**Radio-controlled diving model of a research submersible**

**Who and why**
- Experienced model-boat owners want a scale submersible that works like the full-size craft: it dives standing still, hovers and manoeuvres slowly.
- Subject: a 7 to 8 m, three-seat research boat at about 1:10. The pilot is visible through a bow window, and there is a deck with a cab, mast and lamps.

**Volume**
- 5 boats a year.

**Size and mass**
- Fits a case of 900 x 200 x 400 mm, fully rigged.
- No more than 8 kg dry, so that one person can launch it.

**Performance**
- Working depth 3 m, continuously immersed (IP68).
- Our lakes are up to 8 m deep. The boat must survive the bottom and bring itself up.
- Changes from surface trim to hovering trim in under 20 s.
- 0.5 m/s under water.
- Steers up, down and sideways at low speed, and turns on the spot.
- One hour of sailing on a charge.

**Safety**
- Comes up by itself on lost signal, a leak or a low battery.
- Charging must not trap gas in a closed hull.

**Environment**
- Fresh water, sunlight, and bumps against jetties.

**Must work with**
- The owner's six-channel 40 MHz transmitter.
- 12 V club chargers with a 5.5 x 2.1 mm plug.

**Service**
- Opened at the lakeside with one hex key. No wire is cut to take any main section off.
- Owners fit different gear, so trim must be adjustable without opening the hull.

---

## What the water asks

At 8 m the outside pressure is 0.8 bar. I size the ballast system for 1 bar. At 0.5 m/s, with about 0.026 m² of frontal area and a drag coefficient of 0.8, drag is 0.5 x 1000 x 0.5² x 0.026 x 0.8 = 2.6 N.

A hovering boat weighs exactly what it displaces, so every dry litre costs a kilogram. That decides the layout.

## What stays dry

| Option | Result |
|---|---|
| Whole outer shape watertight | The deck adds about 2 litres, so 2 kg of ballast: about 8.5 kg, over the limit. Its flat top would also carry the pressure. |
| Round dry hull under a flooded deck | 6.5 kg, and only round parts carry pressure. Chosen. |

The dry envelope, from dome tip to stern cone, is about 6.1 litres. Deck, cab, keel and tail flood.

The hull is standard 140 mm PVC pipe, bored to 132, which leaves a 4 mm wall. A long tube of that wall buckles at 3000 / (4 x 0.86) x (4/68)³ = 0.18 MPa, or 1.8 bar. The last 30 mm are bored to 133 for the stern's seal, and the lock ring and stern spigot stiffen them. Saddles and keel pads are bonded on, with pegs in shallow outside pockets, so no hole passes the wall.

The acrylic dome has a radius of 64.5 and a 3 mm wall. At 0.8 bar its stress is 0.08 x 64.5 / 6 = 0.9 MPa.

## Diving while standing still

- **Gas-blown tank:** each full blow at 8 m uses 0.5 x 1.8 = 0.9 litre of gas, and the bottle runs out.
- **Pump and bag:** needs a valve that holds 0.8 bar, and its filling is hard to measure.
- **Piston tank:** fills and empties by the same screw and knows its position. Chosen.

The bore is 70 and the travel between limit switches 130, which gives 38.5 cm² x 13 cm = 500 cm³. Two magnets in the gear train give 9 pulses a millimetre, or 0.43 g of water each.

At 1 bar the water pushes with 3848 mm² x 0.1 = 385 N. Seal and hose flow add an estimated 110 N, so I rate the drive at 500 N. An M6 x 1 spindle then needs about 500 x 2.68 mm x 0.235 = 0.31 N m at its nut. Two spur stages, 18:60 and 18:81, make 15:1, so the 540 motor gives 0.021 N m plus gear losses. The thread's 3.4 degree lead angle is below its friction angle, so it holds without a brake.

With the tank empty, about 138 mm of spindle stands in compression. It buckles at π² x 193,000 x 25.4 / 138² = 2,540 N. The current limit stops the drive at 890 N.

## Steering at walking pace

A 40 x 40 mm rudder at 0.5 m/s gives about 0.2 N. Swinging the propeller's 5 N by 30 degrees gives 2.5 N sideways. So motor, propeller and nozzle swing together in a gimbal, 30 degrees each way in steering and 20 in pitch. The outrunner runs wet, which removes the rotating shaft seal.

Two dry servos move 3 mm pushrods straight through O-ring glands. The pitch link's ball lies on the steering axis, so with the nozzle level steering leaves pitch alone; at full pitch it shifts it by a few degrees. A small tunnel thruster at x 40 turns the boat at rest.

A jammed nozzle can stall both servos, which then take 2 A. That is all the board's 5 V supply gives, so sharing it would starve the receiver, and with it the controller that should bring the boat up. The servos therefore have a 5 V, 3 A converter of their own, on the board's front face behind the rack's front rib.

| Axis | Needs | Has |
|---|---|---|
| Ballast | 500 N | 890 N at the current limit |
| Steering | a 9 N knock on the nozzle's end, 32 mm out: 0.29 N m | 0.4 N m / 11 mm x 14 mm = 0.51; 0.45 peak after friction, 0.15 rated for steady loads |
| Pitch | the same knock: 0.29 N m | 0.4 / 11 x 25 = 0.91; 0.75 peak after friction, 0.25 rated for steady loads |
| Propeller | 2.6 N of drag | 5 N estimated, at 0.035 N m and 4,500 rpm |
| Bow thruster | turn at rest | 1 N estimated, about 0.29 m ahead of the middle |

## Opened at the stern

A ring of screws would be slow at the lakeside. Instead three shoulder screws on the stern cone enter keyholes in a ring bonded in the tube, and a 12 degree twist locks them. A 3 mm O-ring in a 2.4 mm gap is squeezed 20%.

Flooding the tank squeezes the hull's air. Each 0.1 bar pushes the stern outward with 0.01 x 13,900 = 139 N, which the lock must hold. Its full load isn't shown yet: the pressure rise with a full tank has to be worked out from the hull's free air. Untwisted with the tank still full, the stern would be thrown at whoever holds it. So a shoulder screw, turned with the same 2 mm key, closes a vent in the cone and stands through a stop bonded on the tube. It blocks the twist until it has left its thread, and then the vent is open. At about 0.2 litre a second the tank's half litre of air is out in 2 to 3 s; the owner twists when the hiss has ended. The squeezed air would push the screw's 4 x 1.5 O-ring out of its seat, so a bonded washer shuts it in; that is one more seal to test.

Tank, battery, servos and electronics hang on four M4 rods from the bulkhead and draw out as one rack. The deck straddles the tail, so the lock cannot turn until the deck's four screws are out. The charging socket sits on the rack's front rib. The cells can only be charged with the hull open, which lets their gas out.

## Made five at a time

Five boats a year pay for jigs and simple forming plugs, but not for moulds.

| Pieces | Material | Process and what it asks |
|---|---|---|
| Tube, cone, collar, bulkhead, tank | PVC | turned; seal seats cut round |
| Ribs | PVC | milled from plate |
| Dome | acrylic | formed hot, cemented to a turned flange |
| Deck | ABS | vacuum-formed; 7 degree draft, 9 mm shoulder |
| Side panels, deck frame | ABS | laser-cut |
| Cab, keel, bow tray, beams | ASA | filament-printed; stands sunlight |
| Tail, skirt, trays, saddles, vent stop | PETG | filament-printed; tail and skirt painted |
| Nozzle, propellers, tunnel, small fittings | resin | printed fine |
| Gears, glands, gimbal | brass | turned, hobbed or milled |
| Fork, piston | acetal | milled, turned; slides wet |
| Guards, rails | nickel silver | bent wire, soldered |
| Weights | stainless steel | sawn bar; trim discs laser-cut |

Motors, servos, battery, receiver, controllers, servo converter, switches, seals and connectors are bought. Both outrunners are stock frames wound to order.

## Weight low, trim outside

Four bilge bars of 155 x 30 x 8 weigh 1.18 kg together. The 690 g battery lies below the tank. The keel has nine pockets for 53 g blocks, seven of them filled. Thin steel discs on a screw in the tail set the pitch. A 0.14 litre foam float carries the stern.

## Wires through the bulkhead

Two potted M8 sockets serve the drive motor and the deck, so both unplug. The motor lead has slack in the tail, so the nozzle can swing. Silicone hose, 6 x 9 mm, joins tank and bulkhead with one 27 mm bend.

## Assembly and service

Bond the tube's fittings, then fit cockpit, dome and keel. Build the tank aside and thread it with ribs and spacers on the rods. Fit the cone, slide the rack in, twist and close the vent. Add tail, gimbal, links and nozzle, then plug in and screw down the deck. Bleed the tank and trim in shallow water.

## Check against the brief

| Target | Verdict |
|---|---|
| 900 x 200 x 400 mm | met: 780 x 150 x 333 |
| 8 kg | met by estimate: 6.5 kg; to be weighed |
| IP68 at 3 m | to be tested |
| Survive 8 m and come up | to be tested; by calculation the tube buckles at 1.8 bar against 0.8, and the tank needs 308 + 110 = 418 N of its 500 |
| Trim change under 20 s | met by calculation: 130 / 9.5 = 14 s |
| 0.5 m/s | to be tested; 5 N against 2.6 |
| Low-speed steering, turn on the spot | to be tested |
| One hour | 4.3 Ah / about 3.5 A = 1.2 h; to be tested |
| Comes up on a fault | provided: controller stops the propellers and empties the tank, and keeps its own 5 V supply when a jammed nozzle stalls both servos; to be tested |
| Gas while charging | met: the hull must be open |
| Transmitter and charger | transmitter and plug met: a six-channel 40 MHz receiver for five drives and the lamps, and a 5.5 x 2.1 mm socket; open: the club must say whether its chargers suit ten NiMH cells |
| One key, no cut wires | met as drawn: 2 mm key for the deck and the vent, then a twist by hand; the drive and deck leads unplug |
| Trim without opening the hull | met: keel blocks and tail discs, reached with the keel or the deck off |
| Fresh water, sunlight and jetties | to be tested, with a long soak for the wet motors' bearings; the outer shells are painted, and a rubber strip runs round the deck's bow and sides |

Trade-offs I accept:
- Every charge disturbs the main seal and the vent's. Both must first be shown to hold at depth after repeated opening.
- The tank's water gathers ahead of the boat's middle, so pitch changes as it fills. I trim for the dived state.
- Buoyancy acts only an estimated 11 mm above the weight, so righting is gentle.

No boat is released to an owner until the lock, the vent and its stop have been tried with the tank full, and the ascent with both servos stalled.

design.py (build123d, millimetres) builds the pieces and their assembly, and ends with product, the parts list, where each made piece names the folder of its shop programs. Its other words: bodies: what moves as one, the first standing still; joins: how the copies of a body hold; joints: a tree, each at 0 in the pose drawn; stops: copies that meet at the end of a range; loops: pins that close a linkage; couples: gears, screws, belts and cables; followers: pushed along until they touch; cables: drawn only; order: each copy with the way it comes from, and how far; show: about six seconds of the product at work; along: threaded on before the wire is fixed; yearly: how many are made in a year; spec: the ratings, loads, sizes and flows of such a product; drives: what moves each axis; balances: it walks, flies, swims or balances. Part 1 of 4:

FILE: design.py
"""A radio-controlled diving model of a research submersible, about 1:10.

x runs aft from the nose, y to starboard, z up from the keel. The shells are drawn on these
stations; turned and flat pieces stand on their own z axis and are placed by station().
"""
from functools import cache
from math import acos, atan2, cos, degrees, hypot, pi, radians, sin, sqrt, tan

from build123d import *


# Pressure hull
AXIS = 79  # hull axis above the keel
HULL_D, PIPE_BORE = 140, 129.2  # PVC pipe 140 x 5.4
HULL_BORE, HULL_SEAT, HULL_PLAY = 132, 133, 0.2  # it is bored through, and wider from the lock ring aft; play of the stern's spigot
PEG_D, PEG_SINK = 6, 1.2  # flat pockets in the tube, which locate saddles and keel pads
DIMPLE_X, DIMPLE_ANGLES, DIMPLE_D, DIMPLE_DEPTH = 399, (-9, 189), 3, 0.5  # a blind spot in each flank
COLLAR_X, TUBE_X, JOINT_X, TAIL_X = 145, 175, 426, 517  # the seams
COLLAR_D, COLLAR_LIP, COLLAR_MOUTH = 141, 4, 129.4  # lip
DOME_R, DOME_WALL, DOME_X = 64.5, 3, 154.5
DOME_FLANGE_D, DOME_FLANGE_BORE, DOME_FLANGE_T, DOME_SPIGOT = 133, 118, 3, (122, 1.5)
BOW_THREAD, BOW_PITCH = 135, 1.5
BOW_THREAD_SPAN, BOW_RELIEF, BOW_SPIGOT = (5, 16), 4, 12  # from the ring's face
COLLAR_THREAD = (11.5, 24)  # from the collar's face
DOME_SEAL, DOME_SEAL_DEPTH = (126, 2), 1.55  # O-ring
COCKPIT_D, COCKPIT_SEAT, COCKPIT_T, COCKPIT_SCREW_R, COCKPIT_SCREW_ANGLES = 120, 6, 3, 57, (30, 150, 270)
COCKPIT_FLOOR, PILOT_SEAT, SEAT = -38, (-22, 8), (28, 28, 40)  # floor; the seat's back edge; its width, depth and back
CONSOLES = (((27, 47), (COCKPIT_FLOOR, 8), 16), ((30, 44), (14, 30), 10), ((0, 22), (40, 50), 12))  # out, up, deep
PILOT_TRUNK = (((0, 7, 7), (0, 30, 8), 8.5), ((-11, 33, 7), (11, 33, 7), 4.5), ((0, 33, 8), (0, 48, 10), 3.5))  # from, to, radius
PILOT_LIMBS = (((5, 5, 8), (9, 6, 28), 5), ((9, 6, 28), (8, -11, 29), 3.8), ((11, 33, 7), (18, 19, 13), 3.4), ((18, 19, 13), (9, 17, 28), 3))
PILOT_HEAD, PILOT_HEAD_R = (0, 49, 10), 7.5
DIAL_D, DIAL_ROWS = 7, (1, -9, -19)
CONE_END_D = 129
CONE_BORE, CONE_ROOM, CONE_NECK = 110, 117, 28
HULL_SEAL, HULL_GROOVE_D, HULL_GROOVE = (128, 3), 128.2, (14, 4)  # O-ring; groove from the spigot's end, width
LOCK_X, LOCK_T, LOCK_PLAY = 396, 5, 0.3  # bayonet ring, and the room under the heads of its screws
LOCK_R, LOCK_TWIST, LOCK_EYE, LOCK_RAMP, LOCK_SLOT, LOCK_ANGLES = 60.6, 12, 7.8, 0.5, 4.4, (90, 210, 330)
LOCK_SCREW = dict(head=(7, 3), shoulder=(4, 6), thread=(3, 7))  # shoulder screw
LOCK_INSERT, LOCK_INSERT_GROOVES, LOCK_INSERT_GROOVE = (6, 9), (2, 5.5), (5.2, 1.5)  # its brass seat, with grooves that key the epoxy
VENT_X, VENT_ANGLE, VENT_R, VENT_SEAL = 432, 210, 67.1, (4, 1.5)  # a stainless shoulder screw on such a seat, radial in the cone; O-ring
VENT_STOP, VENT_STOP_W, VENT_WAY = (-12, 11), 12, 4.6  # the stop's ends from the seam, its width, and its hole for the screw
VENT_ROOM, VENT_WASHER = 1.8, (4.3, 8, 0.5)  # height of the O-ring's room, and the washer that shuts it in
BULKHEAD_X, BULKHEAD_D, BULKHEAD_T = 507, 122, 14
BULKHEAD_RIM_D, BULKHEAD_RIM_BORE, BULKHEAD_L = 118, 104, 21
BULKHEAD_LIP, BULKHEAD_LIP_D, BULKHEAD_STEP = 6, 120.4, 2  # the lip on its dry side carries its O-ring
BULKHEAD_SEAL, BULKHEAD_GROOVE_D, BULKHEAD_GROOVE = (115, 3), 115.7, (-4.5, -0.5)  # O-ring; groove from the dry face
CONE_SCREW_X, CONE_SCREW_ANGLES = 511.5, (60, 120, 270)  # on the wet side of that O-ring
TAIL_SCREW_X, TAIL_SCREW_ANGLES = 524, (35, 145, 270)
WELL_D, WELL_BORE, WELL_L, WELL_END, WELL_SEAT = 19, 15, 38, 3, 6  # the rod heads turn clear of it
NIPPLE_D, NIPPLE_L, NIPPLE_BORE, NIPPLE_BEAD, NIPPLE_CLIP = 8, 18, 4, (7, 4), 7  # for a 6 mm hose; bead: diameter, length
INLET_BUSH_D, INLET_COLLAR, HOSE_THREAD = 14, (16, 2.5), (10, 1)  # collar: diameter, height; M10 x 1
LEAD_SLEEVES, LEAD_SLEEVE_D, LEAD_SLEEVE_BODY, LEAD_BORE, LEAD_WAY = ((-9, 40), (9, 40)), 10, (13, 24), 7, (5, 2.7)  # drive, deck
PLUG_D, PLUG_SEAT, PLUG_L = 10, 10, 34  # M8 socket and plug
DEPTH_AT, DEPTH_SENSOR = (-14, -24), (8, 11, 3)  # shank, flange, its height
GLUE, LEAD_IN = 0.1, 0.3  # play of a bond, chamfer of a pressed bore
BLIND = dict(cockpit=7.5, tail=9, rod=11.5, cap=7.5, spindle=15.5, pin=6.5)  # depth of the blind tapped holes

# Keel and ballast
KEEL_W, KEEL_WALL, KEEL_FLOOR, KEEL_HEEL_R, KEEL_NOSE_R = 62, 2.4, 2.8, 14, 26
KEEL_PADS, KEEL_PAD_L, KEEL_SCREW_Y = (192, 402), 14, 17
KEEL_FLOOD, KEEL_FLOOD_D = (416, 9), 4
KEEL_WEIGHT, KEEL_DRAINS = (56, 20, 6), (181, 414)
KEEL_POCKETS, KEEL_PITCH, KEEL_RIB, KEEL_FILLED = 9, 21.6, (1.2, 4, 10), range(1, 8)  # rib: thick, high, its gap; the pockets that hold a weight
TRIM_X, TRIM_Z, TRIM_BRIDGE, TRIM_DISC, TRIM_DISCS, TRIM_SCREW_L = 625, 109, (4, 6), (25, 4.4, 3), 3, 35  # the screw is threaded to its head and takes up to seven discs
FLOAT_ENDS, FLOAT_T, FLOAT_WAY = ((566, 104), (726, 32)), 15, 36  # station and width of each end; the notch for the plugs
BILGE_WEIGHT, BILGE_R, BILGE_ANGLES = (155, 30, 8), 60, (211, 243, 297, 329)
CRADLES, CRADLE_L, CRADLE_BORE, CRADLE_END = (205, 291), 10, 109, 17.5
GUTTER_R, GUTTER_W, PROBE_WAY = 64.6, 21, 10  # the bilge between the weights, and the leak probe's way through the lock ring
SADDLES, SADDLE_T, SADDLE_W, SADDLE_FOOT, SADDLE_LEAD_IN, DECK_SCREW_Y = (192, 410), 9, 110, 48, 2, 48
BEAM_T, BEAM_H, BEAM_BOSS_D, BEAM_WAY, BEAM_WAY_DOWN = 12, 12, 9, (76, 6, 2), 6.6  # heights from the top of the deck

# Deck, in plan: three arcs at the bow, a parallel body, two arcs and a straight run to the round stern
NOSE_X, PARALLEL_END, STERN_X, HALF_BEAM = 3, 362, 756, 72
BOW_ARCS = ((38, 40), (100, 28))  # radius, angle; the third arc closes on the beam
WAIST_ARC, QUARTER_ARC = (1290, 8), (600, 3.5)
SEAM_Z, DECK_Z, SHEER = 145, 171.5, 0.8  # rim of the deck, its top at the nose, its fall aft in degrees
DECK_DRAFT, SHOULDER_R = 7, 9
DECK_SHEET, DECK_WALL = 2, 1.55  # before and after forming
SHELL = 1.8  # wall of the printed shells
FRAME_Z, FRAME_T, FRAME_W, FRAME_RUNGS = 140.5, 6, 8, (95, 560)
STRIP_Z, STRIP_H, STRIP_T, STRIP_END = 139.5, 8, 3, 660
TRAY_Z, TRAY_R, TRAY_END = 124, 16, 152
TRAY_FLOOD_D, TRAY_FLOODS = 6, (30, 50, 85)
PANEL_Z, PANEL_T, POST_X, POST_Z, POST_ARCH = 102, 1.5, 341, 119, 6
MESH_HOLE, MESH_PITCH, MESH_ROWS = 2.2, 5, 8  # the fine mesh as laser-cut holes
SKIRT_ARC, SKIRT_END, SKIRT_LOW = (400, 7), 750, 96  # its lower waterline
SKIRT_EDGE = ((540, 100), (704, 110), (757, 125))
STERN_DRAIN = (738, 129, 5)
SKIRT_LEDGE, SKIRT_TIE = (5, 3.5), 12  # the ledge under the frame, and the tie between its walls
PLANE_T, PLANE_SPAN, PLANE_TIP = 4, 140, (703, 741)
PLANE_TRIM_X, PLANE_TRIM = 707, (15, 6, 1.2)  # the rubber on each tip: length, lap, wall
PLANE_VENT = (70, 24)
LAMP_LEAD_Y = 27.5
DOUBLER_T, BOW_DOUBLER, STERN_DOUBLER = 4, (12, 72), (128, 6)
DECK_VENTS, DECK_VENT_D = (110, 270, 320, 400, 480, 560, 700), 3

# Cab and fittings
CAB_W, CAB_WALL, ROOF_Z, ROOF_R = 64, 2, 229, 8
CAB_FOOT = (160, 181, 451)  # height, front and back of the section below the deck
CAB_BACK, CAB_RAKE, CAB_TAPER_X, CAB_BACK_W, CAB_CORNER = 387, 19, 350, 36, 10
SCREEN_OPENING = ((170, 177), (217, 177), (229, 218), (170, 218))
SIDE_WINDOW = ((235, 177), (347, 179), (355, 216), (240, 218))
SCREEN_T, SCREEN_Z = 1, (173, 221)
RIVET_Z, RIVET_R, RIVET_H, RIVET_STEP, RIVETS = 173.5, 1, 0.7, 35, 5  # the heads along the sill
CAB_VENT, CAB_VENT_SIZE = (386, 206), (7, 3)
HATCH_X, HATCH_R, HATCH_WALL, HATCH_RING, HATCH_SEAT, HATCH_CUT, HATCH_VENT_D = 270, 22, 1, (52, 10), 2, 1, 1.5
GUARD_D, GUARD_Y, GUARD_FOOT, GUARD_LEAN, GUARD_R, GUARD_END = 2.5, 30, 60, 20, 88, 376
GUARD_SEATS, GUARD_SEAT_L = (243, 368), 10
STANCHION_X = 142
SOCKET = 5  # how far wires reach into the deck
BOW_GUARD_D, BOW_GUARD_X, BOW_GUARD_Y, BOW_GUARD_Z, BOW_GUARD_R, BOW_GUARD_TAIL = 2.5, 68, 9, 4, 84, 12
BOW_GUARD_FUNNEL = (6, 1.6)  # leads each wire into the tray
MAST_X, MAST_D, MAST_BORE, MAST_TOP, MAST_LAMP_Z, MAST_TIP = 370, 4, 2, 320, 274, 13
MAST_BOSS = (12, 8)  # under the roof
MAST_FOOT, LANTERN, LANTERN_OUT = (14, 7, 8), (4.8, 3.6, 10), 5.5  # foot: flange, boss, height; lantern: cap, glass, height
EYE_X, EYE_H, EYE_W = 521, 24, 7
CLEAT_X, CLEAT_L, CLEAT_D, CLEAT_H, CLEAT_LEGS, CLEAT_PLATE = 599, 26, 3, 5, 9, (18, 6, 1.2)
RAIL_D, RAIL_X, RAIL_Z, RAIL_R, RAIL_POST_X, STAFF_X = 1.5, 622, 177, 3, 665, 740
STAFF_LEAN, STAFF_L, STAFF_TIP, FLAG = 35, 26, 3, (32, 17, 0.5)
LED_BORES, LED_LEGS = (3.1, 6, 6.7), 4  # lens, potting cup and mouth for a 3 mm LED; its legs
LAMP_D, LAMP_L, LED_L, LAMP_ANGLE, LAMP_Z, CAB_LAMP = 8, 12, 5.2, 27, 155, (229, 36.5, 214)

# Tail: station, half width, depth below the axis, and how full the section is above it (2: an ellipse)
TAIL_ROWS = ((517, 64.5, 64.5, 2), (563, 54.5, 57, 2.1), (610, 43, 46, 2.4), (656, 31, 33, 2.9), (703, 19, 20, 3.5))
TAIL_WALL, TAIL_TOP, TAIL_OPEN_X, TRANSOM_T = 2, 120, 534, 6
SKEG_T = 14
SKEG = ((TAIL_X + 1, 15), (725, 25), (741, 35), (TAIL_ROWS[-1][0], 38))
SKEG_NOTCHES, SKEG_NOTCH = (588, 646, 704), (14, 5)
FLOOD_D, FLOOD_FIRST, FLOOD_STEP, FLOODS = 3.5, (538, 88), (49, -3), 4
STERN_TUNNEL_AT, STERN_TUNNEL = (693, 47), (16, 13, 48)  # a dummy thruster across the skeg
TRANSOM_WAY, TRANSOM_WAY_AT, TRANSOM_TOP_WAY = (11.6, 12, 2), (11.5, 7.5), (20, 13, 3)  # for the links and the motor's plug

# Stern drive, measured from the gimbal's centre
PIVOT_X, PIVOT_Z = 715, 73
STEER, PITCH = 30, 20  # degrees each way
NOZZLE_D, NOZZLE_BORE, NOZZLE_SPAN = 55, 50, (6, 32)
PROP_D, PROP_HUB, PROP_BLADES, PROP_PITCH, PROP_T = 48.5, (10, 6.5), 4, 32, (2.4, 1.2)  # thick at root and tip
GIMBAL, GIMBAL_WINDOW, MILLED_R = (7, 17, 20), (9.2, 12), 1.7
PIN_D, PIN_PLAY, PIN_SLIP, STEER_PIN_L = 3, 0.1, 0.03, 8
PITCH_PIN = dict(head=(5, 2), shoulder=(PIN_D, 14), thread=(2, 4))  # shoulder screw
FORK_W, FORK_LUG, FORK_NOSE, FORK_BASE, FORK_SCREW_Z = 8, 3.5, 3.2, 4, 4.5
POD_X, POD_T, POD_D = 9.5, 3, 24
VANES, VANE_T, VANE_SWEEP, TONGUE_T, TONGUE_EYE, TONGUE_PLAY = (45, 135, 225, 315), 2.4, 5, 6, 8, 0.5
STEER_ARM, EAR_END, EAR_T, PITCH_HORN, PITCH_HORN_W, PITCH_HORN_NOSE = 14, 16.5, 5, (18.5, 21.5), 10, 3.8
BALL_D, BALL_H, BALL_UP, LINK_END_L, LINK_L = 4.8, 6, 3.5, 15, 142  # M2 ball links
LINK_SLEEVE = (3, 2.1, 122)  # keeps the link from buckling
DRIVE_MOTOR = dict(d=23, h=14, shaft=3, stud=9.5, holes=16, screw=2, flat=0.4)  # outrunner 1806

# Bow thruster
THRUSTER_X, THRUSTER_Z, TUNNEL_BORE, TUNNEL_WALL = 40, 158, 18, 1.2
STRUT_Y, STRUT_T = -12, 2
THRUSTER_MOTOR = dict(d=10.5, h=11, shaft=1.5, stud=5, holes=6.6, screw=1.6, flat=0)  # outrunner 0805
THRUSTER_PROP_D, THRUSTER_HUB, THRUSTER_BLADES, THRUSTER_PITCH, THRUSTER_T = 17, (5, 5), 4, 16, (1.1, 1)

# Rack; places across it are (y, z) from the hull axis
RACK_D, RIB_T, END_RIB_T = 108, 4, 3
RIB_X = dict(bow=164, tank=206, middle=294, gear=382, motor=444.5)
RODS, ROD_X, ROD_DEPTH = ((-42, 26), (42, 26), (-44, -20), (44, -20)), 160, 8  # M4
SLEEVE_D, SLEEVE_BORE = 6, 4.4
BATTERY, BATTERY_Z, BATTERY_L, BATTERY_WAY = (48, 24), -37, 215, 40  # two sticks of five sub-C cells in one sleeve
BAR_SCREWS, BAR_W, BAR_PAD = ((-31, -34), (31, -34)), 12, (40, 10, 4.5)  # the bar that keeps it in; the foam is squeezed to 3
LOOMS, KEEL_LOOM, LOOM_D = ((-35, -30.5), (35, -30.5)), (0, -43), 11
RIB_NOTCH = (41.5, -14.5, 20.5)  # from this far out, between these heights
BOARD_WINDOW, ELBOW_WAY_D, BEND_WAY_D, CRADLE_MOUTH, TOP_WAY, TOP_WAY_Z = (50, 36, 8), 17, 20, 50, (56, 14), 36  # openings in the ribs
HOSE_AT, HOSE_D, HOSE_BORE, HOSE_BEND = (46, 3), 9, 6, 27
HOSE_CLIP, CLIP_AT = (8.8, 10, 5), 13  # bore, outside, width
TRAY_Y, TRAY_T, TRAY_MID = -40, 1.6, 2  # electronics trays
BOARD, BOARD_CORNER, BOARD_Z, BOARD_HOLES, BOARD_POST = (74, 60, 1.6), 3, 7, (66, 52), 10
JACK_AT = (-16, 43)
CONVERTER, CONVERTER_AT = (21, 18, 9), (14, 13)  # the servos' own supply, on the board's fore face
SOCKETS = dict(pitch=(-24.3, -25), depth=(-15, -25), aft_leak=(-6.5, -25), fore_leak=(1, -25), tank=(13.5, -24.5), hall=(24, -25),
               drive=(-31, -12), receiver=(-31, -1), thruster=(-31, 10), steer=(32, -15), full=(31, -4), empty=(31, 4),
               battery=(-21, -14), switch=(-6, 6.5), lamps=(22, 25.5), charge=(2, 25.5))  # on the board
BATTERY_PLUG = (13.6, 5, 2.6)  # XT30 on the board's fore face: its length, the pitch of its poles, their height
LEAD_BEND = 3.3  # bend radius of the leads, in diameters
MODULES = dict(receiver=(238, (42, 22, 10)), switch=(277, (24, 16, 8)), thruster=(318, (26, 14, 7)), drive=(358, (32, 17, 8)))  # station, size
PROBE, PROBE_R = (14, 6, 2), dict(fore=57, aft=47.5)  # the leak probes; each stands radially
COUPLING, COUPLINGS_Y = (20, 12, 5.4), (0, -14)  # in the leads of drive and thruster

# Piston tank, 500 cm3; places across it are (y, z) from its own axis
TANK_Z, TANK_D, TANK_BORE, TANK_L = 15, 75, 70, 176
STROKE, FLOODED = 135, 110  # from cap to cap; the limit switches trip 2.6 before each
TANK_BAR, TANK_THRUST = 1, 500  # working pressure; newtons: 385 from that pressure, 40 from the seal, 70 from the flow in the hose
CAP_T, CAP_FLANGE, GEAR_CAP_SPIGOT, GEAR_CAP_BOSS_D = 10, 4, 3, 68
GEAR_CAP_STEP_D, GEAR_CAP_STEP = 60, 1.5  # it stands inside the piston's skirt at the end of the stroke
INLET_R, CAP_SCREWS = 25, ((-20, -10), (20, -10))
PISTON_L, PISTON_WEB, PISTON_PLAY, PISTON_RECESS_D, PISTON_BOSS = 21, 11, 0.3, 62, (14, 3)
PISTON_NOSE, NOSE_ROOM = 3.5, (16, 4)  # the boss goes on through the crown, into a recess of the inlet cap
PISTON_SEAL, PISTON_GROOVE = (64, 3.5), (3, 4.6)  # O-ring; groove from the crown, width
SPINDLE_D, SPINDLE_LEAD, SPINDLE_L, SPINDLE_DEPTH = 6, 1, 190, 12
BEARING, BEARING_RINGS, WASHER = (10, 26, 8), (15.1, 15.6), (3.2, 9, 0.8)  # 6000, and the washers that keep it
MODULE, PINION_TEETH, LAY_TEETH, NUT_TEETH, GEAR_W, BACKLASH = 0.5, 18, 60, 81, 4, 0.05  # 15:1
NUT_SEAT_D, NUT_HUB_D, NUT_FLANGE, LAY_HUB_D, LAY_BORE = 9, 12.5, 2, 6, 3.07
PRESS = dict(nut=0.04, lay=0.03, motor=0.02)
LAY_PIN_L, LAY_FACE, MOTOR_PINION_L, PRESSURE_ANGLE = 24, 5.8, 6.5, 20
MOTOR_DROP, GEAR_POST, GEAR_POST_R, GEAR_POST_ANGLES, MOTOR_PLATE_T = 31, 15, 27.5, (30, 150, 220), 3
MOTOR_PLATE = ((29, 22), (29, -22), (15, -44))  # the corners of one half
TANK_MOTOR = dict(d=35.8, body=50, shaft=3.175, stud=13, boss=13, boss_h=4.5, holes=25)  # size 540
TANK_VENT, TANK_VENT_D, KEEPER_R = (25, 2), 7, 16
MAGNET, MAGNET_R, HALL, HALL_ANGLE = (4, 2), 9.5, (8, 6, 3), 30  # two magnets in the lay wheel give 9 pulses a millimetre
SWITCH_CASE, SWITCH_EARS, SWITCH_T, SWITCH_PITCH = (13.3, -4.5, 3.7), (18.5, 6), 5.3, 13  # long-stroke switch; heights from its hole
SWITCH_PLUNGER, SWITCH_FREE, SWITCH_TRAVEL = -2.8, 7.2, 2.1  # it trips after 0.8
SWITCH_POST, SWITCH_R = (3, 1.5), dict(full=25.3, empty=11.7)  # each lies flat, and its plunger stands radially
RAMP, PISTON_MOUTH_D = 30, 65.6  # a ramp presses each plunger 1.5 and then slides past it
STRIKER_D, STRIKER_NOSE_D, STRIKER_L = 12, 8, 10

# Servos and pushrods
SERVO_X, SERVO_Y, SERVO_Z, HORN_R, HORN_TOP = 487, 28.5, -9, 11, 16.6
SERVO_CASE, SERVO_AX, SERVO_HOLES, SERVO_EAR_T, HORN_T = (40.4, 20), 10.1, (49.5, 10), 2.5, 2  # standard servo
CARRIER_T, CARRIER_WEB = 8, 5
PUSHROD_Y, PUSHROD_Z, PUSHROD_D, PUSHROD_L, PUSHROD_STUB = 19, 11, 3, 48, 6  # between its heads, and in each
PUSHROD_PITCH, PUSHROD_THREAD = 0.5, 7  # its M3 ends
CROSSHEAD, CROSSHEAD_BACK, CROSSHEAD_SLOT, HORN_BUSH_D, HORN_BUSH_BORE = (15, 14, 6), 10, 6.4, 3.5, 2.1
ROD_HEAD, ROD_HEAD_NUT, ROD_HEAD_SEAT, ROD_HEAD_BALL = (17, 6), 8, 4, 13
GLAND_D, GLAND_PITCH, GLAND_HEAD_D, GLAND_FLANGE, GLAND_NOSE, GLAND_SEAL = 8, 0.75, 11, 2, 9, (3, 1.5)
GLAND_SEAT_L, GLAND_CAP_T = 2, 2

# Bought parts
CAP_HEADS = {1.6: (3, 1.5), 2: (3.8, 1.5), 3: (5.5, 2.5), 4: (7, 3)}  # ISO 4762: head, key
NUTS = {2: (4, 1.6), 3: (5.5, 2.4), 4: (7, 3.2), 6: (10, 3), 8: (13, 4)}  # across flats, height; M6 and M8 are thin
INSERT = (3, 4, 4)  # heat-set insert: thread, hole, length
ELBOW_K, ELBOW_BODY = 6.6, 11

SIDES = (-1, 1)
AFT, FORE, STARBOARD, PORT, UP, DOWN = (1, 0, 0), (-1, 0, 0), (0, 1, 0), (0, -1, 0), (0, 0, 1), (0, 0, -1)
LOW, HIGH, CORNER = (Align.CENTER, Align.CENTER, Align.MIN), (Align.CENTER, Align.CENTER, Align.MAX), (Align.MIN, Align.MIN, Align.MIN)
FLIP = Rot(180, 0, 0)
FAR = 1000  # beyond the boat


def polar(r, angle):
    return r * cos(radians(angle)), r * sin(radians(angle))


def station(x, y=0, z=0, turn=0):
    """A place measured from the hull axis, with local z aft, local x to starboard and local y up."""
    return Location(Plane((x, y, AXIS + z), x_dir=STARBOARD, z_dir=AFT)) * Rot(0, 0, turn)


def facing(at, way):
    """A place whose local z points that way."""
    return Location(Plane(at, z_dir=way))


def deck_z(x):
    return DECK_Z - x * tan(radians(SHEER))


# Worked out: deck and fittings
ON_DECK = Location((0, 0, DECK_Z), (0, SHEER, 0))
THRUSTER = facing((THRUSTER_X, 0, THRUSTER_Z), PORT)
SKIRT_X = PARALLEL_END + WAIST_ARC[0] * sin(radians(WAIST_ARC[1]))
AFT_PANEL_R = WAIST_ARC[0] - SHELL
AFT_PANEL_L = radians(WAIST_ARC[1]) * (AFT_PANEL_R + PANEL_T / 2)
SCREEN_R = CAB_W / 2 - CAB_WALL
SCREEN = Location((CAB_FOOT[1] + CAB_W / 2 / cos(radians(CAB_RAKE)), 0, CAB_FOOT[0]), (0, CAB_RAKE, 0))  # the axis of the cab's round front
GUARD_Z = ROOF_Z + 0.5
GUARD_RISE = (GUARD_Z - deck_z(GUARD_FOOT) - GUARD_R * (1 - sin(radians(GUARD_LEAN)))) / cos(radians(GUARD_LEAN))
GUARD_STEPS = (SOCKET + GUARD_RISE, (GUARD_R, GUARD_LEAN - 90), GUARD_END - GUARD_FOOT - GUARD_RISE * sin(radians(GUARD_LEAN)) - GUARD_R * cos(radians(GUARD_LEAN)))
GUARD_START = polar(-SOCKET, 90 - GUARD_LEAN)
STANCHION_L = SOCKET + (GUARD_Z - GUARD_D / 2 - deck_z(STANCHION_X)) / cos(radians(GUARD_LEAN))
BOW_GUARD_STEPS = (TRAY_Z + SOCKET - BOW_GUARD_Z - BOW_GUARD_R, (BOW_GUARD_R, 90), BOW_GUARD_TAIL)
EYE_STEPS = (SOCKET + EYE_H - EYE_W / 2, (EYE_W / 2, -180), SOCKET + EYE_H - EYE_W / 2)
RAIL_STEPS = (SOCKET + RAIL_Z - deck_z(RAIL_X) - RAIL_R, (RAIL_R, -90), STAFF_X - RAIL_D / 2 - RAIL_X - RAIL_R)
RAIL_POST_L = SOCKET + RAIL_Z - RAIL_D / 2 - deck_z(RAIL_POST_X)
STAFF_STEPS = (SOCKET + RAIL_Z + 1 - deck_z(STAFF_X), (RAIL_R, -STAFF_LEAN), STAFF_L)
MAST_L = MAST_TOP - ROOF_Z + MAST_BOSS[1]

# Worked out: hull and rack
TUBE_L = JOINT_X - TUBE_X
BOW_RING_X = COLLAR_X + COLLAR_LIP + DOME_FLANGE_T
DOME_BASE = DOME_X - BOW_RING_X + DOME_FLANGE_T
COLLAR_L = TUBE_X - COLLAR_X - 0.3
COLLAR_CORE, COLLAR_FREE, BOW_CORE = DOME_FLANGE_D + 0.4, BOW_THREAD + 0.5, BOW_THREAD - 2.4
COCKPIT_SCREWS = [polar(COCKPIT_SCREW_R, a) for a in COCKPIT_SCREW_ANGLES]
CONE_X = LOCK_X - LOCK_PLAY + LOCK_SCREW["shoulder"][1]
LOCK_EYES = [polar(LOCK_R, a + LOCK_TWIST) for a in LOCK_ANGLES]
VENT_SEAT_D = VENT_SEAL[0] + 1.6 * VENT_SEAL[1]
PROBE_ANGLE = 270 - LOCK_TWIST / 2  # it swings across the bilge as the bayonet shuts
BILGE_X = TUBE_X + BOW_SPIGOT
KEEL_RIBS = [sum(KEEL_PADS) / 2 + (k - KEEL_POCKETS / 2) * KEEL_PITCH for k in range(KEEL_POCKETS + 1)]
TRANSOM_X = TAIL_ROWS[-1][0]
RACK_ROD_L = BULKHEAD_X + ROD_DEPTH - ROD_X
BAY = dict(bow=RIB_X["tank"] - RIB_X["bow"] - END_RIB_T, tank=RIB_X["middle"] - RIB_X["tank"] - RIB_T, stern=RIB_X["motor"] - RIB_X["gear"] - RIB_T)
BOARD_POSTS = [(sx * BOARD_HOLES[0] / 2, BOARD_Z + sy * BOARD_HOLES[1] / 2) for sx in SIDES for sy in SIDES]

# Worked out: tank
TANK_X = RIB_X["tank"] + RIB_T
TANK_SCREWS = [(y, TANK_Z + z) for y, z in CAP_SCREWS]
CYLINDER_L = TANK_L - CAP_FLANGE - (CAP_T - GEAR_CAP_SPIGOT)
GEAR_CAP_X, MOTOR_PLATE_X = TANK_X + TANK_L - CAP_T, TANK_X + TANK_L + GEAR_POST
PISTON_X, BEARING_X = TANK_X + CAP_T + FLOODED, GEAR_CAP_X - GEAR_CAP_STEP
PISTON_BOSS_TOP = PISTON_WEB + PISTON_BOSS[1]
NUT_L, LAY_L = GEAR_CAP_STEP + CAP_T + 1 + GEAR_W, GEAR_POST - 0.4
NUT_CENTRES, MOTOR_CENTRES = MODULE * (NUT_TEETH + PINION_TEETH) / 2, MODULE * (LAY_TEETH + PINION_TEETH) / 2
LAY_ANGLE = degrees(acos((NUT_CENTRES**2 + MOTOR_DROP**2 - MOTOR_CENTRES**2) / (2 * NUT_CENTRES * MOTOR_DROP))) - 90
LAY_AT, MOTOR_AT = polar(NUT_CENTRES, LAY_ANGLE), (0, -MOTOR_DROP)
GEAR_POSTS = [polar(GEAR_POST_R, a) for a in GEAR_POST_ANGLES]
KEEPERS = [(s * KEEPER_R, 0) for s in SIDES]
MOTOR_SCREWS = [(s * TANK_MOTOR["holes"] / 2, -MOTOR_DROP) for s in SIDES]
FULL_SWITCH = Pos(0, SWITCH_R["full"], -GEAR_CAP_STEP) * Rot(0, 180, 0)  # on the gear cap's inner face, with the plunger outward
EMPTY_SWITCH = Pos(SWITCH_PLUNGER, SWITCH_R["empty"], MOTOR_PLATE_T) * Rot(0, 0, 180)  # on the back of the motor plate, with the plunger inward
SWITCH_SCREW_AT, SWITCH_POST_AT = (Pos(s * SWITCH_PITCH / 2, 0) for s in SIDES)
MAGNETS = [(0, s * MAGNET_R, GEAR_W) for s in SIDES]
HALL_AT = tuple(Vector(LAY_AT) + Vector(polar(MAGNET_R, HALL_ANGLE)))[:2]
HOSE_RUN = Vector(HOSE_AT[0], HOSE_AT[1] - TANK_Z - INLET_R)  # across the rack, from the elbow to the hose's long run
ELBOW_X = TANK_X - INLET_COLLAR[1] - 2
HOSE_L = BULKHEAD_X - 1 - (ELBOW_X - ELBOW_K)

# Worked out: steering
CARRIER_X = RIB_X["motor"] + RIB_T
SERVO_EARS = [(SERVO_AX - SERVO_CASE[0] / 2 + sx * SERVO_HOLES[0] / 2, sy * SERVO_HOLES[1] / 2) for sx in SIDES for sy in SIDES]
HORN_BUSH_L = PUSHROD_Z + CROSSHEAD[2] / 2 + 0.3 - SERVO_Z - HORN_TOP
GLANDS = [(s * PUSHROD_Y, PUSHROD_Z) for s in (1, -1)]
GLAND_SEAT_D, GLAND_CAP_L = PUSHROD_D + 1.6 * GLAND_SEAL[1], GLAND_NOSE - 1.5 + GLAND_CAP_T
GLAND_RELIEF = (GLAND_D - 1.4, GLAND_D + 0.2, 2)  # outside, inside, width
FORK_GAP = GIMBAL[2] / 2 + 0.1
DRIVE_SCREWS = [(0, s * DRIVE_MOTOR["holes"] / 2) for s in SIDES]


# Features

def block(xs, ys, zs, mode=Mode.ADD):
    """A box between two values along each axis."""
    with Locations((min(xs), min(ys), min(zs))):
        return Box(*(abs(b - a) for a, b in (xs, ys, zs)), align=CORNER, mode=mode)


def drilled(d, places, depth=FAR):
    """Holes from each place along its local -z."""
    with Locations(*places):
        Cylinder(d / 2, depth, align=HIGH, mode=Mode.SUBTRACT)


def through(d, places):
    """Holes right through, along the local z of each place."""
    with Locations(*places):
        Cylinder(d / 2, FAR, mode=Mode.SUBTRACT)


def pressed_bore(d, length):
    """A bore along z from 0, with a lead-in at each end."""
    mouth = d + 2 * LEAD_IN
    revolve(half_section([(0, 0), (mouth, 0), (d, LEAD_IN), (d, length - LEAD_IN), (mouth, length), (0, length)]), mode=Mode.SUBTRACT)


def countersunk(d, places, depth):
    """Clearance holes for ISO 10642 heads, from each place along its local -z."""
    drilled(d * 1.1, places, depth)
    with Locations(*places):
        Cone(d / 2, d * 1.12, d * 0.62, align=HIGH, mode=Mode.SUBTRACT)
        Cylinder(d * 1.12, d, align=LOW, mode=Mode.SUBTRACT)


def half_section(points):
    """The sketch of a turned piece from its (diameter, z) corners."""
    with BuildSketch(Plane.XZ) as section:
        with BuildLine():
            Polyline(*[(d / 2, z) for d, z in points], close=True)
        make_face()
    return section.sketch


def side_view(points, radius=0):
    """A sketch on the centre plane from its (x, z) corners."""
    with BuildSketch(Plane.XZ) as view:
        with BuildLine():
            Polyline(*points, close=True)
        make_face()
        if radius:
            fillet(view.vertices(), radius)
    return view.sketch


def hull_room(d, start=0, end=FAR):
    """Takes the hull's cylinder out of the piece in hand."""
    with Locations(station(start)):
        Cylinder(d / 2, end - start, align=LOW, mode=Mode.SUBTRACT)


def wire_form(d, start, heading, steps):
    """Round wire in the centre plane. heading: degrees up from aft; steps: lengths, and (radius, degrees) bends, upward if positive."""
    with BuildPart() as wire:
        with BuildLine() as path:
            at, way = Vector(start[0], 0, start[1]), heading
            along = lambda angle: Vector(cos(radians(angle)), 0, sin(radians(angle)))
            for step in steps:
                if isinstance(step, tuple):
                    radius, bend = step
                    chord = lambda part: along(way + part / 2) * 2 * radius * abs(sin(radians(part / 2)))
                    ThreePointArc(at, at + chord(bend / 2), at + chord(bend))
                    at, way = at + chord(bend), way + bend
                else:
                    Line(at, at + along(way) * step)
                    at += along(way) * step
        with BuildSketch(Plane((start[0], 0, start[1]), z_dir=along(heading))):
            Circle(d / 2)
        sweep(path=path.wire())
    return wire.part


def waterline(inset=0, z=0, quarter=QUARTER_ARC, stern=STERN_X):
    """The deck's plan, drawn that much inside its rim."""
    bow, turned, beam = [], 0, 0
    for radius, angle in BOW_ARCS:
        bow.append((radius, angle))
        beam += radius * (sin(radians(turned + angle)) - sin(radians(turned)))
        turned += angle
    bow.append(((HALF_BEAM - beam) / (1 - sin(radians(turned))), 90 - turned))
    with BuildSketch() as plan:
        with BuildLine():
            side = Line((NOSE_X + inset, -1), (NOSE_X + inset, 0), mode=Mode.PRIVATE)
            for radius, angle in bow:
                side = JernArc(side @ 1, side % 1, radius - inset, -angle)
            side = Line(side @ 1, (PARALLEL_END, HALF_BEAM - inset))
            for radius, angle in (WAIST_ARC, quarter):
                side = JernArc(side @ 1, side % 1, radius - inset, -angle)
            run, end = radians(WAIST_ARC[1] + quarter[1]), side @ 1
            tip = (end.Y - (stern - inset - end.X) * tan(run)) / (cos(run) - (1 - sin(run)) * tan(run))
            side = Line(end, (stern - inset - tip * (1 - sin(run)), tip * cos(run)))
            TangentArc(side @ 1, (stern - inset, 0), tangent=side % 1)
            mirror(about=Plane.XZ)
        make_face()
    outline = plan.face().outer_wire()
    return Pos(0, 0, z) * Rot(0 if Face(outline).normal_at().Z > 0 else 180, 0, 0) * Face(outline)


# Deck

@cache
def deck_body(wall=0):
    """The deck as a solid, or the room under a skin of that thickness."""
    below = 2 if wall else 0
    with BuildPart() as body:
        inset = wall / cos(radians(DECK_DRAFT)) - below * tan(radians(DECK_DRAFT))
        extrude(waterline(inset, SEAM_Z - below), DECK_Z - SEAM_Z + below + 1, taper=DECK_DRAFT)
        split(bisect_by=Plane(ON_DECK).offset(-wall), keep=Keep.BOTTOM)
        fillet(body.faces().filter_by(GeomType.PLANE).sort_by(Axis.Z)[-1].edges(), SHOULDER_R - wall)
    return body.part


def on_deck(x, y=0, up=0):
    return ON_DECK * Pos(x, y, up)


def leaning(x, y):
    """Where a leg of the upper guards meets the deck."""
    return Location((x, y, deck_z(x)), (0, GUARD_LEAN, 0))


def bow_lamp(side):
    """The mouth of a bow lamp, square to the deck's nose."""
    nose_r = BOW_ARCS[0][0]
    reach = nose_r - (LAMP_Z - SEAM_Z) * tan(radians(DECK_DRAFT)) + 1
    forward, out = polar(1, LAMP_ANGLE)
    return facing((NOSE_X + nose_r - reach * forward, side * reach * out, LAMP_Z), (-forward, side * out, 0))


def deck_holes():
    """(diameter, place) of each drilled hole in the deck."""
    upright = lambda x: Pos(x, 0, deck_z(x))
    return [
        *[(DECK_VENT_D, on_deck(x)) for x in DECK_VENTS],
        *[(GUARD_D + GLUE, leaning(x, s * GUARD_Y)) for x in (GUARD_FOOT, STANCHION_X) for s in SIDES],
        *[(RAIL_D + GLUE, upright(x)) for x in (EYE_X - EYE_W / 2, EYE_X + EYE_W / 2, RAIL_X, RAIL_POST_X, STAFF_X)],
        *[(LAMP_D + GLUE, bow_lamp(s)) for s in SIDES],
        *[(DECK_VENT_D, on_deck(CAB_LAMP[0] + 1, s * LAMP_LEAD_Y)) for s in SIDES],  # lamp leads
    ]


def deck_screws():
    return [on_deck(x, s * DECK_SCREW_Y) for x in SADDLES for s in SIDES]


def make_deck():
    with BuildPart() as deck:
        add(deck_body())
        add(deck_body(DECK_WALL), mode=Mode.SUBTRACT)
        split(bisect_by=Plane.XY.offset(SEAM_Z + GLUE))
        through(TUNNEL_BORE, [THRUSTER])
        for d, place in deck_holes():
            drilled(d, [place * Pos(0, 0, 2)], 7)
        drilled(BEAM_BOSS_D, [place * Pos(0, 0, 2) for place in deck_screws()], 7)
    return deck.part


def deck_beam(x):
    """Bonded under the deck. Its bosses stand flush in the skin and take the screws; its legs seat the frame and straddle the saddle."""
    screws = [on_deck(x, s * DECK_SCREW_Y) for s in SIDES]
    with BuildPart() as beam:
        block((x - BEAM_T / 2, x + BEAM_T / 2), (-HALF_BEAM, HALF_BEAM), (FRAME_Z + FRAME_T, DECK_Z))
        add(deck_body(DECK_WALL + GLUE), mode=Mode.INTERSECT)
        with Locations(on_deck(x, 0, -BEAM_H)):
            Box(2 * BEAM_T, SADDLE_W + 0.6, HULL_D, align=HIGH, mode=Mode.SUBTRACT)
        with BuildSketch(Plane.YZ.offset(x)):
            with Locations((0, deck_z(x) - BEAM_WAY_DOWN)):
                RectangleRounded(*BEAM_WAY)  # way for air and leads
        extrude(amount=BEAM_T, both=True, mode=Mode.SUBTRACT)
        with Locations(*screws):
            Cylinder(BEAM_BOSS_D / 2 - GLUE, 2 * DECK_WALL, align=HIGH)
        countersunk(3, screws, BEAM_H + 1)
    return beam.part


def make_fore_beam():
    return deck_beam(SADDLES[0])


def make_aft_beam():
    return deck_beam(SADDLES[1])


def doubler(x, size):
    """Bonded under the deck, where wires stand in it."""
    with BuildPart() as pad:
        with BuildSketch(on_deck(x, 0, -DECK_WALL)):
            RectangleRounded(*size, 2)
        extrude(amount=-DOUBLER_T)
        for d, place in deck_holes():
            if abs(place.position.X - x) < size[0] / 2:
                through(d + 0.2, [place])
    return pad.part


def make_bow_doubler():
    return doubler(GUARD_FOOT - 1, BOW_DOUBLER)


def make_stern_doubler():
    return doubler((RAIL_X + STAFF_X) / 2 - 1, STERN_DOUBLER)


def make_deck_frame():
    """The ladder frame to which deck, tray, panels and skirt are bonded."""
    with BuildPart() as frame:
        with BuildSketch() as plan:
            add(waterline(SHELL))
            with Locations((STRIP_END, 0)):
                Rectangle(FAR, FAR, align=(Align.MIN, Align.CENTER), mode=Mode.SUBTRACT)
            with BuildSketch(mode=Mode.SUBTRACT) as bays:
                add(waterline(SHELL + FRAME_W))
                with Locations(*[(x, 0) for x in FRAME_RUNGS]):
                    Rectangle(FRAME_W, FAR, mode=Mode.SUBTRACT)
                with Locations((STRIP_END - FRAME_W, 0)):
                    Rectangle(FAR, FAR, align=(Align.MIN, Align.CENTER), mode=Mode.SUBTRACT)
        extrude(amount=FRAME_T)
    return frame.part


def make_rubbing_strip():
    with BuildPart() as strip:
        extrude(waterline(-STRIP_T, STRIP_Z), STRIP_H)
        fillet(strip.edges().group_by(Axis.Z)[0] + strip.edges().group_by(Axis.Z)[-1], STRIP_T - 0.5)
        extrude(waterline(0, STRIP_Z), STRIP_H, mode=Mode.SUBTRACT)
        split(bisect_by=Plane.YZ.offset(STRIP_END), keep=Keep.BOTTOM)
    return strip.part


def tray_body(wall=0):
    with BuildPart() as body:
        extrude(waterline(wall, TRAY_Z + wall), SEAM_Z - TRAY_Z)
        fillet(body.edges().group_by(Axis.Z)[0], TRAY_R - wall)
        split(bisect_by=Plane.YZ.offset(TRAY_END - wall), keep=Keep.BOTTOM)
    return body.part


def make_bow_tray():
    """The underside of the foredeck, with the cheeks that reach down to the collar."""
    guards = [(BOW_GUARD_X, s * BOW_GUARD_Y, TRAY_Z) for s in SIDES]
    with BuildPart() as tray:
        add(tray_body())
        add(tray_body(SHELL), mode=Mode.SUBTRACT)
        block((TRAY_END - SHELL, TRAY_END), (-HALF_BEAM, HALF_BEAM), (PANEL_Z, SEAM_Z))
        block((TRAY_END - 2 * SHELL, FAR), (SHELL - HALF_BEAM, HALF_BEAM - SHELL), (FRAME_Z, FAR), Mode.SUBTRACT)
        with Locations(*guards):
            Cylinder(4, SOCKET + 1, align=LOW)
        through(BOW_GUARD_D + 0.4, guards)
        with Locations(*guards):
            Cone(BOW_GUARD_FUNNEL[0] / 2, BOW_GUARD_D / 2, BOW_GUARD_FUNNEL[1], align=LOW, mode=Mode.SUBTRACT)
        with Locations(station(DOME_X)):
            Sphere(DOME_R + 1, mode=Mode.SUBTRACT)
        through(2 * sqrt((DOME_R + 1) ** 2 - (TRAY_Z - AXIS) ** 2), [(DOME_X - 0.2, 0)])  # a square edge where the floor meets the dome
        hull_room(COLLAR_D + 1.5, COLLAR_X - 1)
        through(TRAY_FLOOD_D, [(x, 0, TRAY_Z) for x in TRAY_FLOODS])
    return tray.part


def skirt_body(wall=0):
    with BuildPart() as body:
        for quarter, stern, z in ((SKIRT_ARC, SKIRT_END, SKIRT_LOW), (QUARTER_ARC, STERN_X, STRIP_Z)):
            with BuildSketch(Plane.XY.offset(z)):
                add(waterline(wall, 0, quarter, stern))
                with Locations((SKIRT_X, 0)):
                    Rectangle(FAR, FAR, align=(Align.MAX, Align.CENTER), mode=Mode.SUBTRACT)
        loft(ruled=True)
        extrude(body.faces().filter_by(Axis.Z).sort_by(Axis.Z)[-1], SEAM_Z - STRIP_Z)
        if wall:  # the floor under the overhang
            (x0, z0), (x1, z1) = SKIRT_EDGE[1:]
            extrude(side_view([(x0, 0), (x0, z0 + wall), (x1, z1 + wall), (x1, 0)]), HULL_D, both=True, mode=Mode.SUBTRACT)
    return body.part


def make_skirt():
    with BuildPart() as skirt:
        add(skirt_body())
        with BuildPart(mode=Mode.SUBTRACT):
            add(skirt_body(SHELL))
            with BuildSketch(Plane.XY.offset(FRAME_Z)):
                add(waterline())
                add(waterline(SHELL + SKIRT_LEDGE[0]), mode=Mode.SUBTRACT)
                with Locations((STRIP_END, 0)):
                    Rectangle(FAR, FAR, align=(Align.MIN, Align.CENTER), mode=Mode.SUBTRACT)
                    Rectangle(SKIRT_TIE, FAR, align=(Align.MIN, Align.CENTER))
            extrude(amount=-SKIRT_LEDGE[1], mode=Mode.SUBTRACT)
        extrude(side_view([*SKIRT_EDGE, (SKIRT_EDGE[-1][0], 0), (SKIRT_EDGE[0][0], 0)]), HULL_D, both=True, mode=Mode.SUBTRACT)
        block((STRIP_END, FAR), (-FAR, FAR), (SEAM_Z - PLANE_T, FAR), Mode.SUBTRACT)
        through(STERN_DRAIN[2], [facing((STERN_DRAIN[0], 0, STERN_DRAIN[1]), STARBOARD)])
    return skirt.part


def make_stern_plane():
    """Both fixed planes in one plate, which lies between deck and skirt."""
    root = HALF_BEAM / 2
    with BuildPart() as plane:
        with BuildSketch() as wings:
            Polygon((STRIP_END, -root), (PLANE_TIP[0], -PLANE_SPAN / 2), (PLANE_TIP[1], -PLANE_SPAN / 2), (PLANE_TIP[1], PLANE_SPAN / 2), (PLANE_TIP[0], PLANE_SPAN / 2), (STRIP_END, root), align=None)
            fillet([v for v in wings.vertices() if v.X > STRIP_END], 4)
        extrude(amount=PLANE_T)
        fillet([e for e in plane.edges().filter_by(Plane.XY) if e.center().X > STRIP_END + 1], PLANE_T * 0.4)
        with BuildSketch():
            add(waterline())
            with Locations((STRIP_END, 0)):
                Rectangle(FAR, FAR, align=(Align.MAX, Align.CENTER), mode=Mode.SUBTRACT)
        extrude(amount=PLANE_T)
        with BuildSketch():
            with Locations((PLANE_TIP[0], 0)):
                SlotOverall(*PLANE_VENT)  # lets the air out
        extrude(amount=PLANE_T, mode=Mode.SUBTRACT)
    return plane.part


def make_plane_trim():
    """A length of U profile along z; the plane's edge bears on y = 0."""
    length, lap, wall = PLANE_TRIM
    with BuildPart() as trim:
        with BuildSketch() as profile:
            with Locations((0, -lap)):
                Rectangle(PLANE_T + 2 * wall, lap + wall, align=(Align.CENTER, Align.MIN))
            fillet(profile.vertices().group_by(Axis.Y)[-1], PLANE_T / 2)
            Rectangle(PLANE_T, lap, align=(Align.CENTER, Align.MAX), mode=Mode.SUBTRACT)
        extrude(amount=length)
    return trim.part


def make_float():
    """Rigid closed-cell foam, bonded under the skirt's tie; it carries the stern and rights the boat."""
    with BuildPart() as foam:
        with BuildSketch() as plan:
            Polygon(*[(x, -w / 2) for x, w in FLOAT_ENDS], *[(x, w / 2) for x, w in FLOAT_ENDS[::-1]], align=None)
            with Locations((FLOAT_ENDS[0][0], 0)):
                Rectangle(2 * FLOAT_WAY, FLOAT_WAY, mode=Mode.SUBTRACT)
            fillet(plan.vertices(), 4)
        extrude(amount=FLOAT_T)
    return foam.part


def mesh_holes(length):
    """The staggered holes of a side panel, from the middle of its lower edge."""
    count = int(length // MESH_PITCH) - 1
    rows = [(count - row % 2, 4 + row * MESH_PITCH * sin(pi / 3)) for row in range(MESH_ROWS)]
    return [((k - (n - 1) / 2) * MESH_PITCH, up) for n, up in rows for k in range(n)]


def make_fore_panel():
    with BuildPart() as panel:
        with BuildSketch():
            Rectangle(POST_X - TRAY_END, SEAM_Z - PANEL_Z, align=(Align.CENTER, Align.MIN))
            with Locations(*mesh_holes(POST_X - TRAY_END)):
                Circle(MESH_HOLE / 2, mode=Mode.SUBTRACT)
        extrude(amount=PANEL_T)
    return panel.part


def make_aft_panel():
    """Curved to the deck's waist; its hollow side touches z = 0 along the y axis."""
    bend = lambda run: Pos(0, 0, -AFT_PANEL_R) * Rot(0, WAIST_ARC[1] * run / AFT_PANEL_L, 0) * Pos(0, 0, AFT_PANEL_R)
    with BuildPart() as panel:
        with BuildSketch(Plane(bend(-AFT_PANEL_L / 2) * Location(Plane.YZ))):
            Rectangle(SEAM_Z - PANEL_Z, PANEL_T, align=(Align.MIN, Align.MIN))
        revolve(axis=Axis((0, 0, -AFT_PANEL_R), (0, 1, 0)), revolution_arc=WAIST_ARC[1])
        drilled(MESH_HOLE, [bend(run) * Pos(0, up, 2 * PANEL_T) for run, up in mesh_holes(AFT_PANEL_L)], 3 * PANEL_T)
    return panel.part


def make_panel_post():
    with BuildPart() as post:
        with BuildSketch():
            Rectangle(PARALLEL_END - POST_X, SEAM_Z - POST_Z, align=(Align.CENTER, Align.MIN))
            Circle(POST_ARCH, mode=Mode.SUBTRACT)
        extrude(amount=PANEL_T)
    return post.part


# Cab and deck fittings

def cab_body(wall=0):
    low, _, back = CAB_FOOT
    half, back_half = CAB_W / 2 - wall, CAB_BACK_W / 2 - wall
    with BuildPart() as body:
        for z in (low, ROOF_Z - wall):
            front = SCREEN.position.X + (z - low) * tan(radians(CAB_RAKE))
            end = back + (CAB_BACK - back) * (z - low) / (ROOF_Z - low) - 1.3 * wall
            corner = CAB_CORNER - wall
            with BuildSketch(Plane.XY.offset(z)):
                with BuildLine():
                    EllipticalCenterArc((front, 0), half / cos(radians(CAB_RAKE)), half, start_angle=90, arc_size=180)
                    for s in SIDES:
                        Line((front, s * half), (CAB_TAPER_X, s * half))
                        Bezier((CAB_TAPER_X, s * half), (end - corner, s * half), (end, s * back_half), (end, s * (back_half - corner)))
                    Line((end, corner - back_half), (end, back_half - corner))
                make_face()
        loft(ruled=True)
        fillet(body.faces().sort_by(Axis.Z)[-1].edges(), ROOF_R - wall)
    return body.part


def cab_lamp(side):
    return facing((CAB_LAMP[0], side * CAB_LAMP[1], CAB_LAMP[2]), FORE)


def sill_rivet(angle):
    """The centre of a rivet's round head, looking out of the cab's front."""
    forward, out = polar(CAB_W / 2 + RIVET_H - RIVET_R, angle)
    middle = SCREEN.position.X + (RIVET_Z - CAB_FOOT[0]) * tan(radians(CAB_RAKE))
    return facing((middle - forward / cos(radians(CAB_RAKE)), out, RIVET_Z), (-forward, out, 0))

def make_cab():
    with BuildPart() as cab:
        add(cab_body())
        for s in SIDES:
            block((CAB_LAMP[0] + 2, CAB_LAMP[0] + LAMP_L), (s * SCREEN_R, s * (CAB_LAMP[1] - 1)), (CAB_LAMP[2] - 3.5, CAB_LAMP[2] + 3.5))  # lamp seats
            for x in GUARD_SEATS:
                block((x - GUARD_SEAT_L / 2, x + GUARD_SEAT_L / 2), (s * (GUARD_Y - 5), s * (GUARD_Y + 1.2)), (ROOF_Z - ROOF_R, ROOF_Z))
        with Locations(*[sill_rivet((k - (RIVETS - 1) / 2) * RIVET_STEP) for k in range(RIVETS)]):
            Sphere(RIVET_R)
        add(cab_body(CAB_WALL), mode=Mode.SUBTRACT)
        with Locations((MAST_X, 0, ROOF_Z)):
            Cylinder(MAST_BOSS[0] / 2, MAST_BOSS[1], align=HIGH)
        split(bisect_by=Plane(ON_DECK).offset(GLUE))
        extrude(side_view(SCREEN_OPENING, 2), CAB_W, both=True, mode=Mode.SUBTRACT)
        extrude(side_view(SIDE_WINDOW, 4), CAB_W, both=True, mode=Mode.SUBTRACT)
        with BuildSketch(Plane.XZ):
            with Locations(CAB_VENT):
                SlotOverall(*CAB_VENT_SIZE)
        extrude(amount=CAB_W, both=True, mode=Mode.SUBTRACT)
        drilled(LAMP_D + GLUE, [cab_lamp(s) for s in SIDES], LAMP_L + 1)
        through(GUARD_D + GLUE, [facing((0, s * GUARD_Y, GUARD_Z), AFT) for s in SIDES])
        drilled(MAST_D + GLUE, [(MAST_X, 0, ROOF_Z)], MAST_BOSS[1])
        drilled(DECK_VENT_D, [(x, 0, ROOF_Z) for x in (HATCH_X, MAST_X - 30)], 2 * CAB_WALL)  # air vents
    return cab.part


def make_windscreen():
    """Half a tube about z, cut level at sill and roof."""
    with BuildPart() as screen:
        Cylinder(SCREEN_R, 2 * (ROOF_Z - CAB_FOOT[0]) + CAB_W)
        Cylinder(SCREEN_R - SCREEN_T, FAR, mode=Mode.SUBTRACT)
        split(bisect_by=Plane.YZ, keep=Keep.BOTTOM)
        for z, keep in zip(SCREEN_Z, (Keep.TOP, Keep.BOTTOM)):
            split(bisect_by=Plane(SCREEN.inverse() * Pos(0, 0, z)), keep=keep)
    return screen.part


def make_hatch_ring():
    d, h = HATCH_RING
    seat = 2 * HATCH_R + 0.4
    with BuildPart() as ring:
        revolve(half_section([(seat - 5, 0), (d, 0), (d, h - 1), (d - 2, h), (seat, h), (seat, h - HATCH_SEAT), (seat - 5, h - HATCH_SEAT)]))
    return ring.part


def make_hatch_dome():
    with BuildPart() as dome:
        Sphere(HATCH_R)
        Sphere(HATCH_R - HATCH_WALL, mode=Mode.SUBTRACT)
        split(bisect_by=Plane.XY.offset(HATCH_CUT))
        through(HATCH_VENT_D, [(0, 0)])  # vent
    return dome.part


def make_upper_guard():
    return wire_form(GUARD_D, GUARD_START, 90 - GUARD_LEAN, GUARD_STEPS)


def make_stanchion():
    """Its top is mitred to lie under the guard."""
    with BuildPart() as stanchion:
        Cylinder(GUARD_D / 2, STANCHION_L + GUARD_D, align=LOW)
        split(bisect_by=Plane(Location((0, 0, STANCHION_L), (0, -GUARD_LEAN, 0))), keep=Keep.BOTTOM)
    return stanchion.part


def make_lower_guard():
    return wire_form(BOW_GUARD_D, (0, 0), -90, BOW_GUARD_STEPS)


def make_lifting_eye():
    """A scale fitting; the boat is lifted by its hull."""
    return wire_form(RAIL_D, (0, 0), 90, EYE_STEPS)


def make_stern_rail():
    return wire_form(RAIL_D, (0, 0), 90, RAIL_STEPS)


def make_rail_post():
    return wire_form(RAIL_D, (0, 0), 90, (RAIL_POST_L,))


def make_flag_staff():
    return wire_form(RAIL_D, (0, 0), 90, STAFF_STEPS)


def make_flag():
    with BuildPart() as flag:
        with BuildSketch():
            RectangleRounded(*FLAG[:2], 1, align=(Align.MIN, Align.MIN))
        extrude(amount=FLAG[2])
    return flag.part


def make_cleat():
    with BuildPart() as cleat:
        with BuildSketch():
            SlotOverall(*CLEAT_PLATE[:2])
        extrude(amount=CLEAT_PLATE[2])
        with GridLocations(CLEAT_LEGS, 0, 2, 1):
            Cylinder(CLEAT_D / 2 - 0.2, CLEAT_H, align=LOW)
        with Locations(facing((0, 0, CLEAT_H), AFT)):
            Cylinder(CLEAT_D / 2, CLEAT_L)
        fillet(cleat.edges().group_by(Axis.X)[0] + cleat.edges().group_by(Axis.X)[-1], 1)
    return cleat.part


def make_mast():
    with BuildPart() as mast:
        with BuildSketch():
            Circle(MAST_D / 2)
            Circle(MAST_BORE / 2, mode=Mode.SUBTRACT)
        extrude(amount=MAST_L)
    return mast.part


def lantern(x, z):
    """A dummy navigation light on the piece in hand."""
    cap, glass, high = LANTERN
    with Locations((x, 0, z)):
        Cylinder(cap / 2, 0.3 * high, align=LOW)
        Cylinder(glass / 2, 0.9 * high, align=LOW)
    with Locations((x, 0, z + high)):
        Cylinder(cap / 2, 0.15 * high, align=HIGH)


def make_mast_foot():
    flange, boss, high = MAST_FOOT
    with BuildPart() as foot:
        revolve(half_section([(0, 0), (flange, 0), (flange, 1.5), (boss, 3), (boss, high), (0, high)]))
        block((-LANTERN_OUT - 0.5, 0), (-1.5, 1.5), (1, high - 2))
        lantern(-LANTERN_OUT, high - 3)
        through(MAST_D + GLUE, [(0, 0)])
    return foot.part


def make_mast_lamp():
    with BuildPart() as lamp:
        Cylinder(MAST_D / 2 + 1, 3, align=LOW)
        block((0, LANTERN_OUT - 0.5), (-1.5, 1.5), (0, 3))
        lantern(LANTERN_OUT, 0)
        through(MAST_D + GLUE, [(0, 0)])
    return lamp.part


def make_mast_tip():
    with BuildPart() as tip:
        revolve(half_section([(0, -5), (MAST_BORE - GLUE, -5), (MAST_BORE - GLUE, 0), (5, 0), (5, 3), (3, 5), (3, MAST_TIP - 1), (1.5, MAST_TIP), (0, MAST_TIP)]))
    return tip.part


def make_lamp_bezel():
    """The mouth lies on z = 0; a 3 mm LED is potted in from behind, with its legs and their joints."""
    lens, cup, mouth = LED_BORES
    with BuildPart() as bezel:
        revolve(half_section([(mouth, 0), (LAMP_D - 0.6, 0), (LAMP_D, -0.3), (LAMP_D, -LAMP_L), (cup, -LAMP_L), (cup, 1 - LED_L), (lens, 1 - LED_L), (lens, (lens - mouth) / 2)]))
    return bezel.part


def make_tunnel():
    """The thruster's tunnel, with the strut that carries the motor; its ends fit the inside of the deck."""
    seat = THRUSTER * Pos(0, 0, -STRUT_Y)
    with BuildPart() as tunnel:
        with Locations(THRUSTER):
            Cylinder(TUNNEL_BORE / 2 + TUNNEL_WALL, 2 * HALF_BEAM)
        add(deck_body(DECK_WALL + GLUE), mode=Mode.INTERSECT)
        through(TUNNEL_BORE, [THRUSTER])
        with Locations(seat):
            Cylinder(THRUSTER_MOTOR["d"] / 2, STRUT_T, align=HIGH)
            Box(TUNNEL_BORE + TUNNEL_WALL, 2, STRUT_T, align=HIGH)
            Box(2, TUNNEL_BORE + TUNNEL_WALL, STRUT_T, align=HIGH)
        drilled(1.8, [seat * Pos(*polar(THRUSTER_MOTOR["holes"] / 2, a)) for a in (45, 225)], STRUT_T)
        drilled(2.4, [facing((THRUSTER_X + TUNNEL_BORE, STRUT_Y - 1.5, THRUSTER_Z), AFT)], TUNNEL_BORE / 2 + 1)  # motor lead
    return tunnel.part
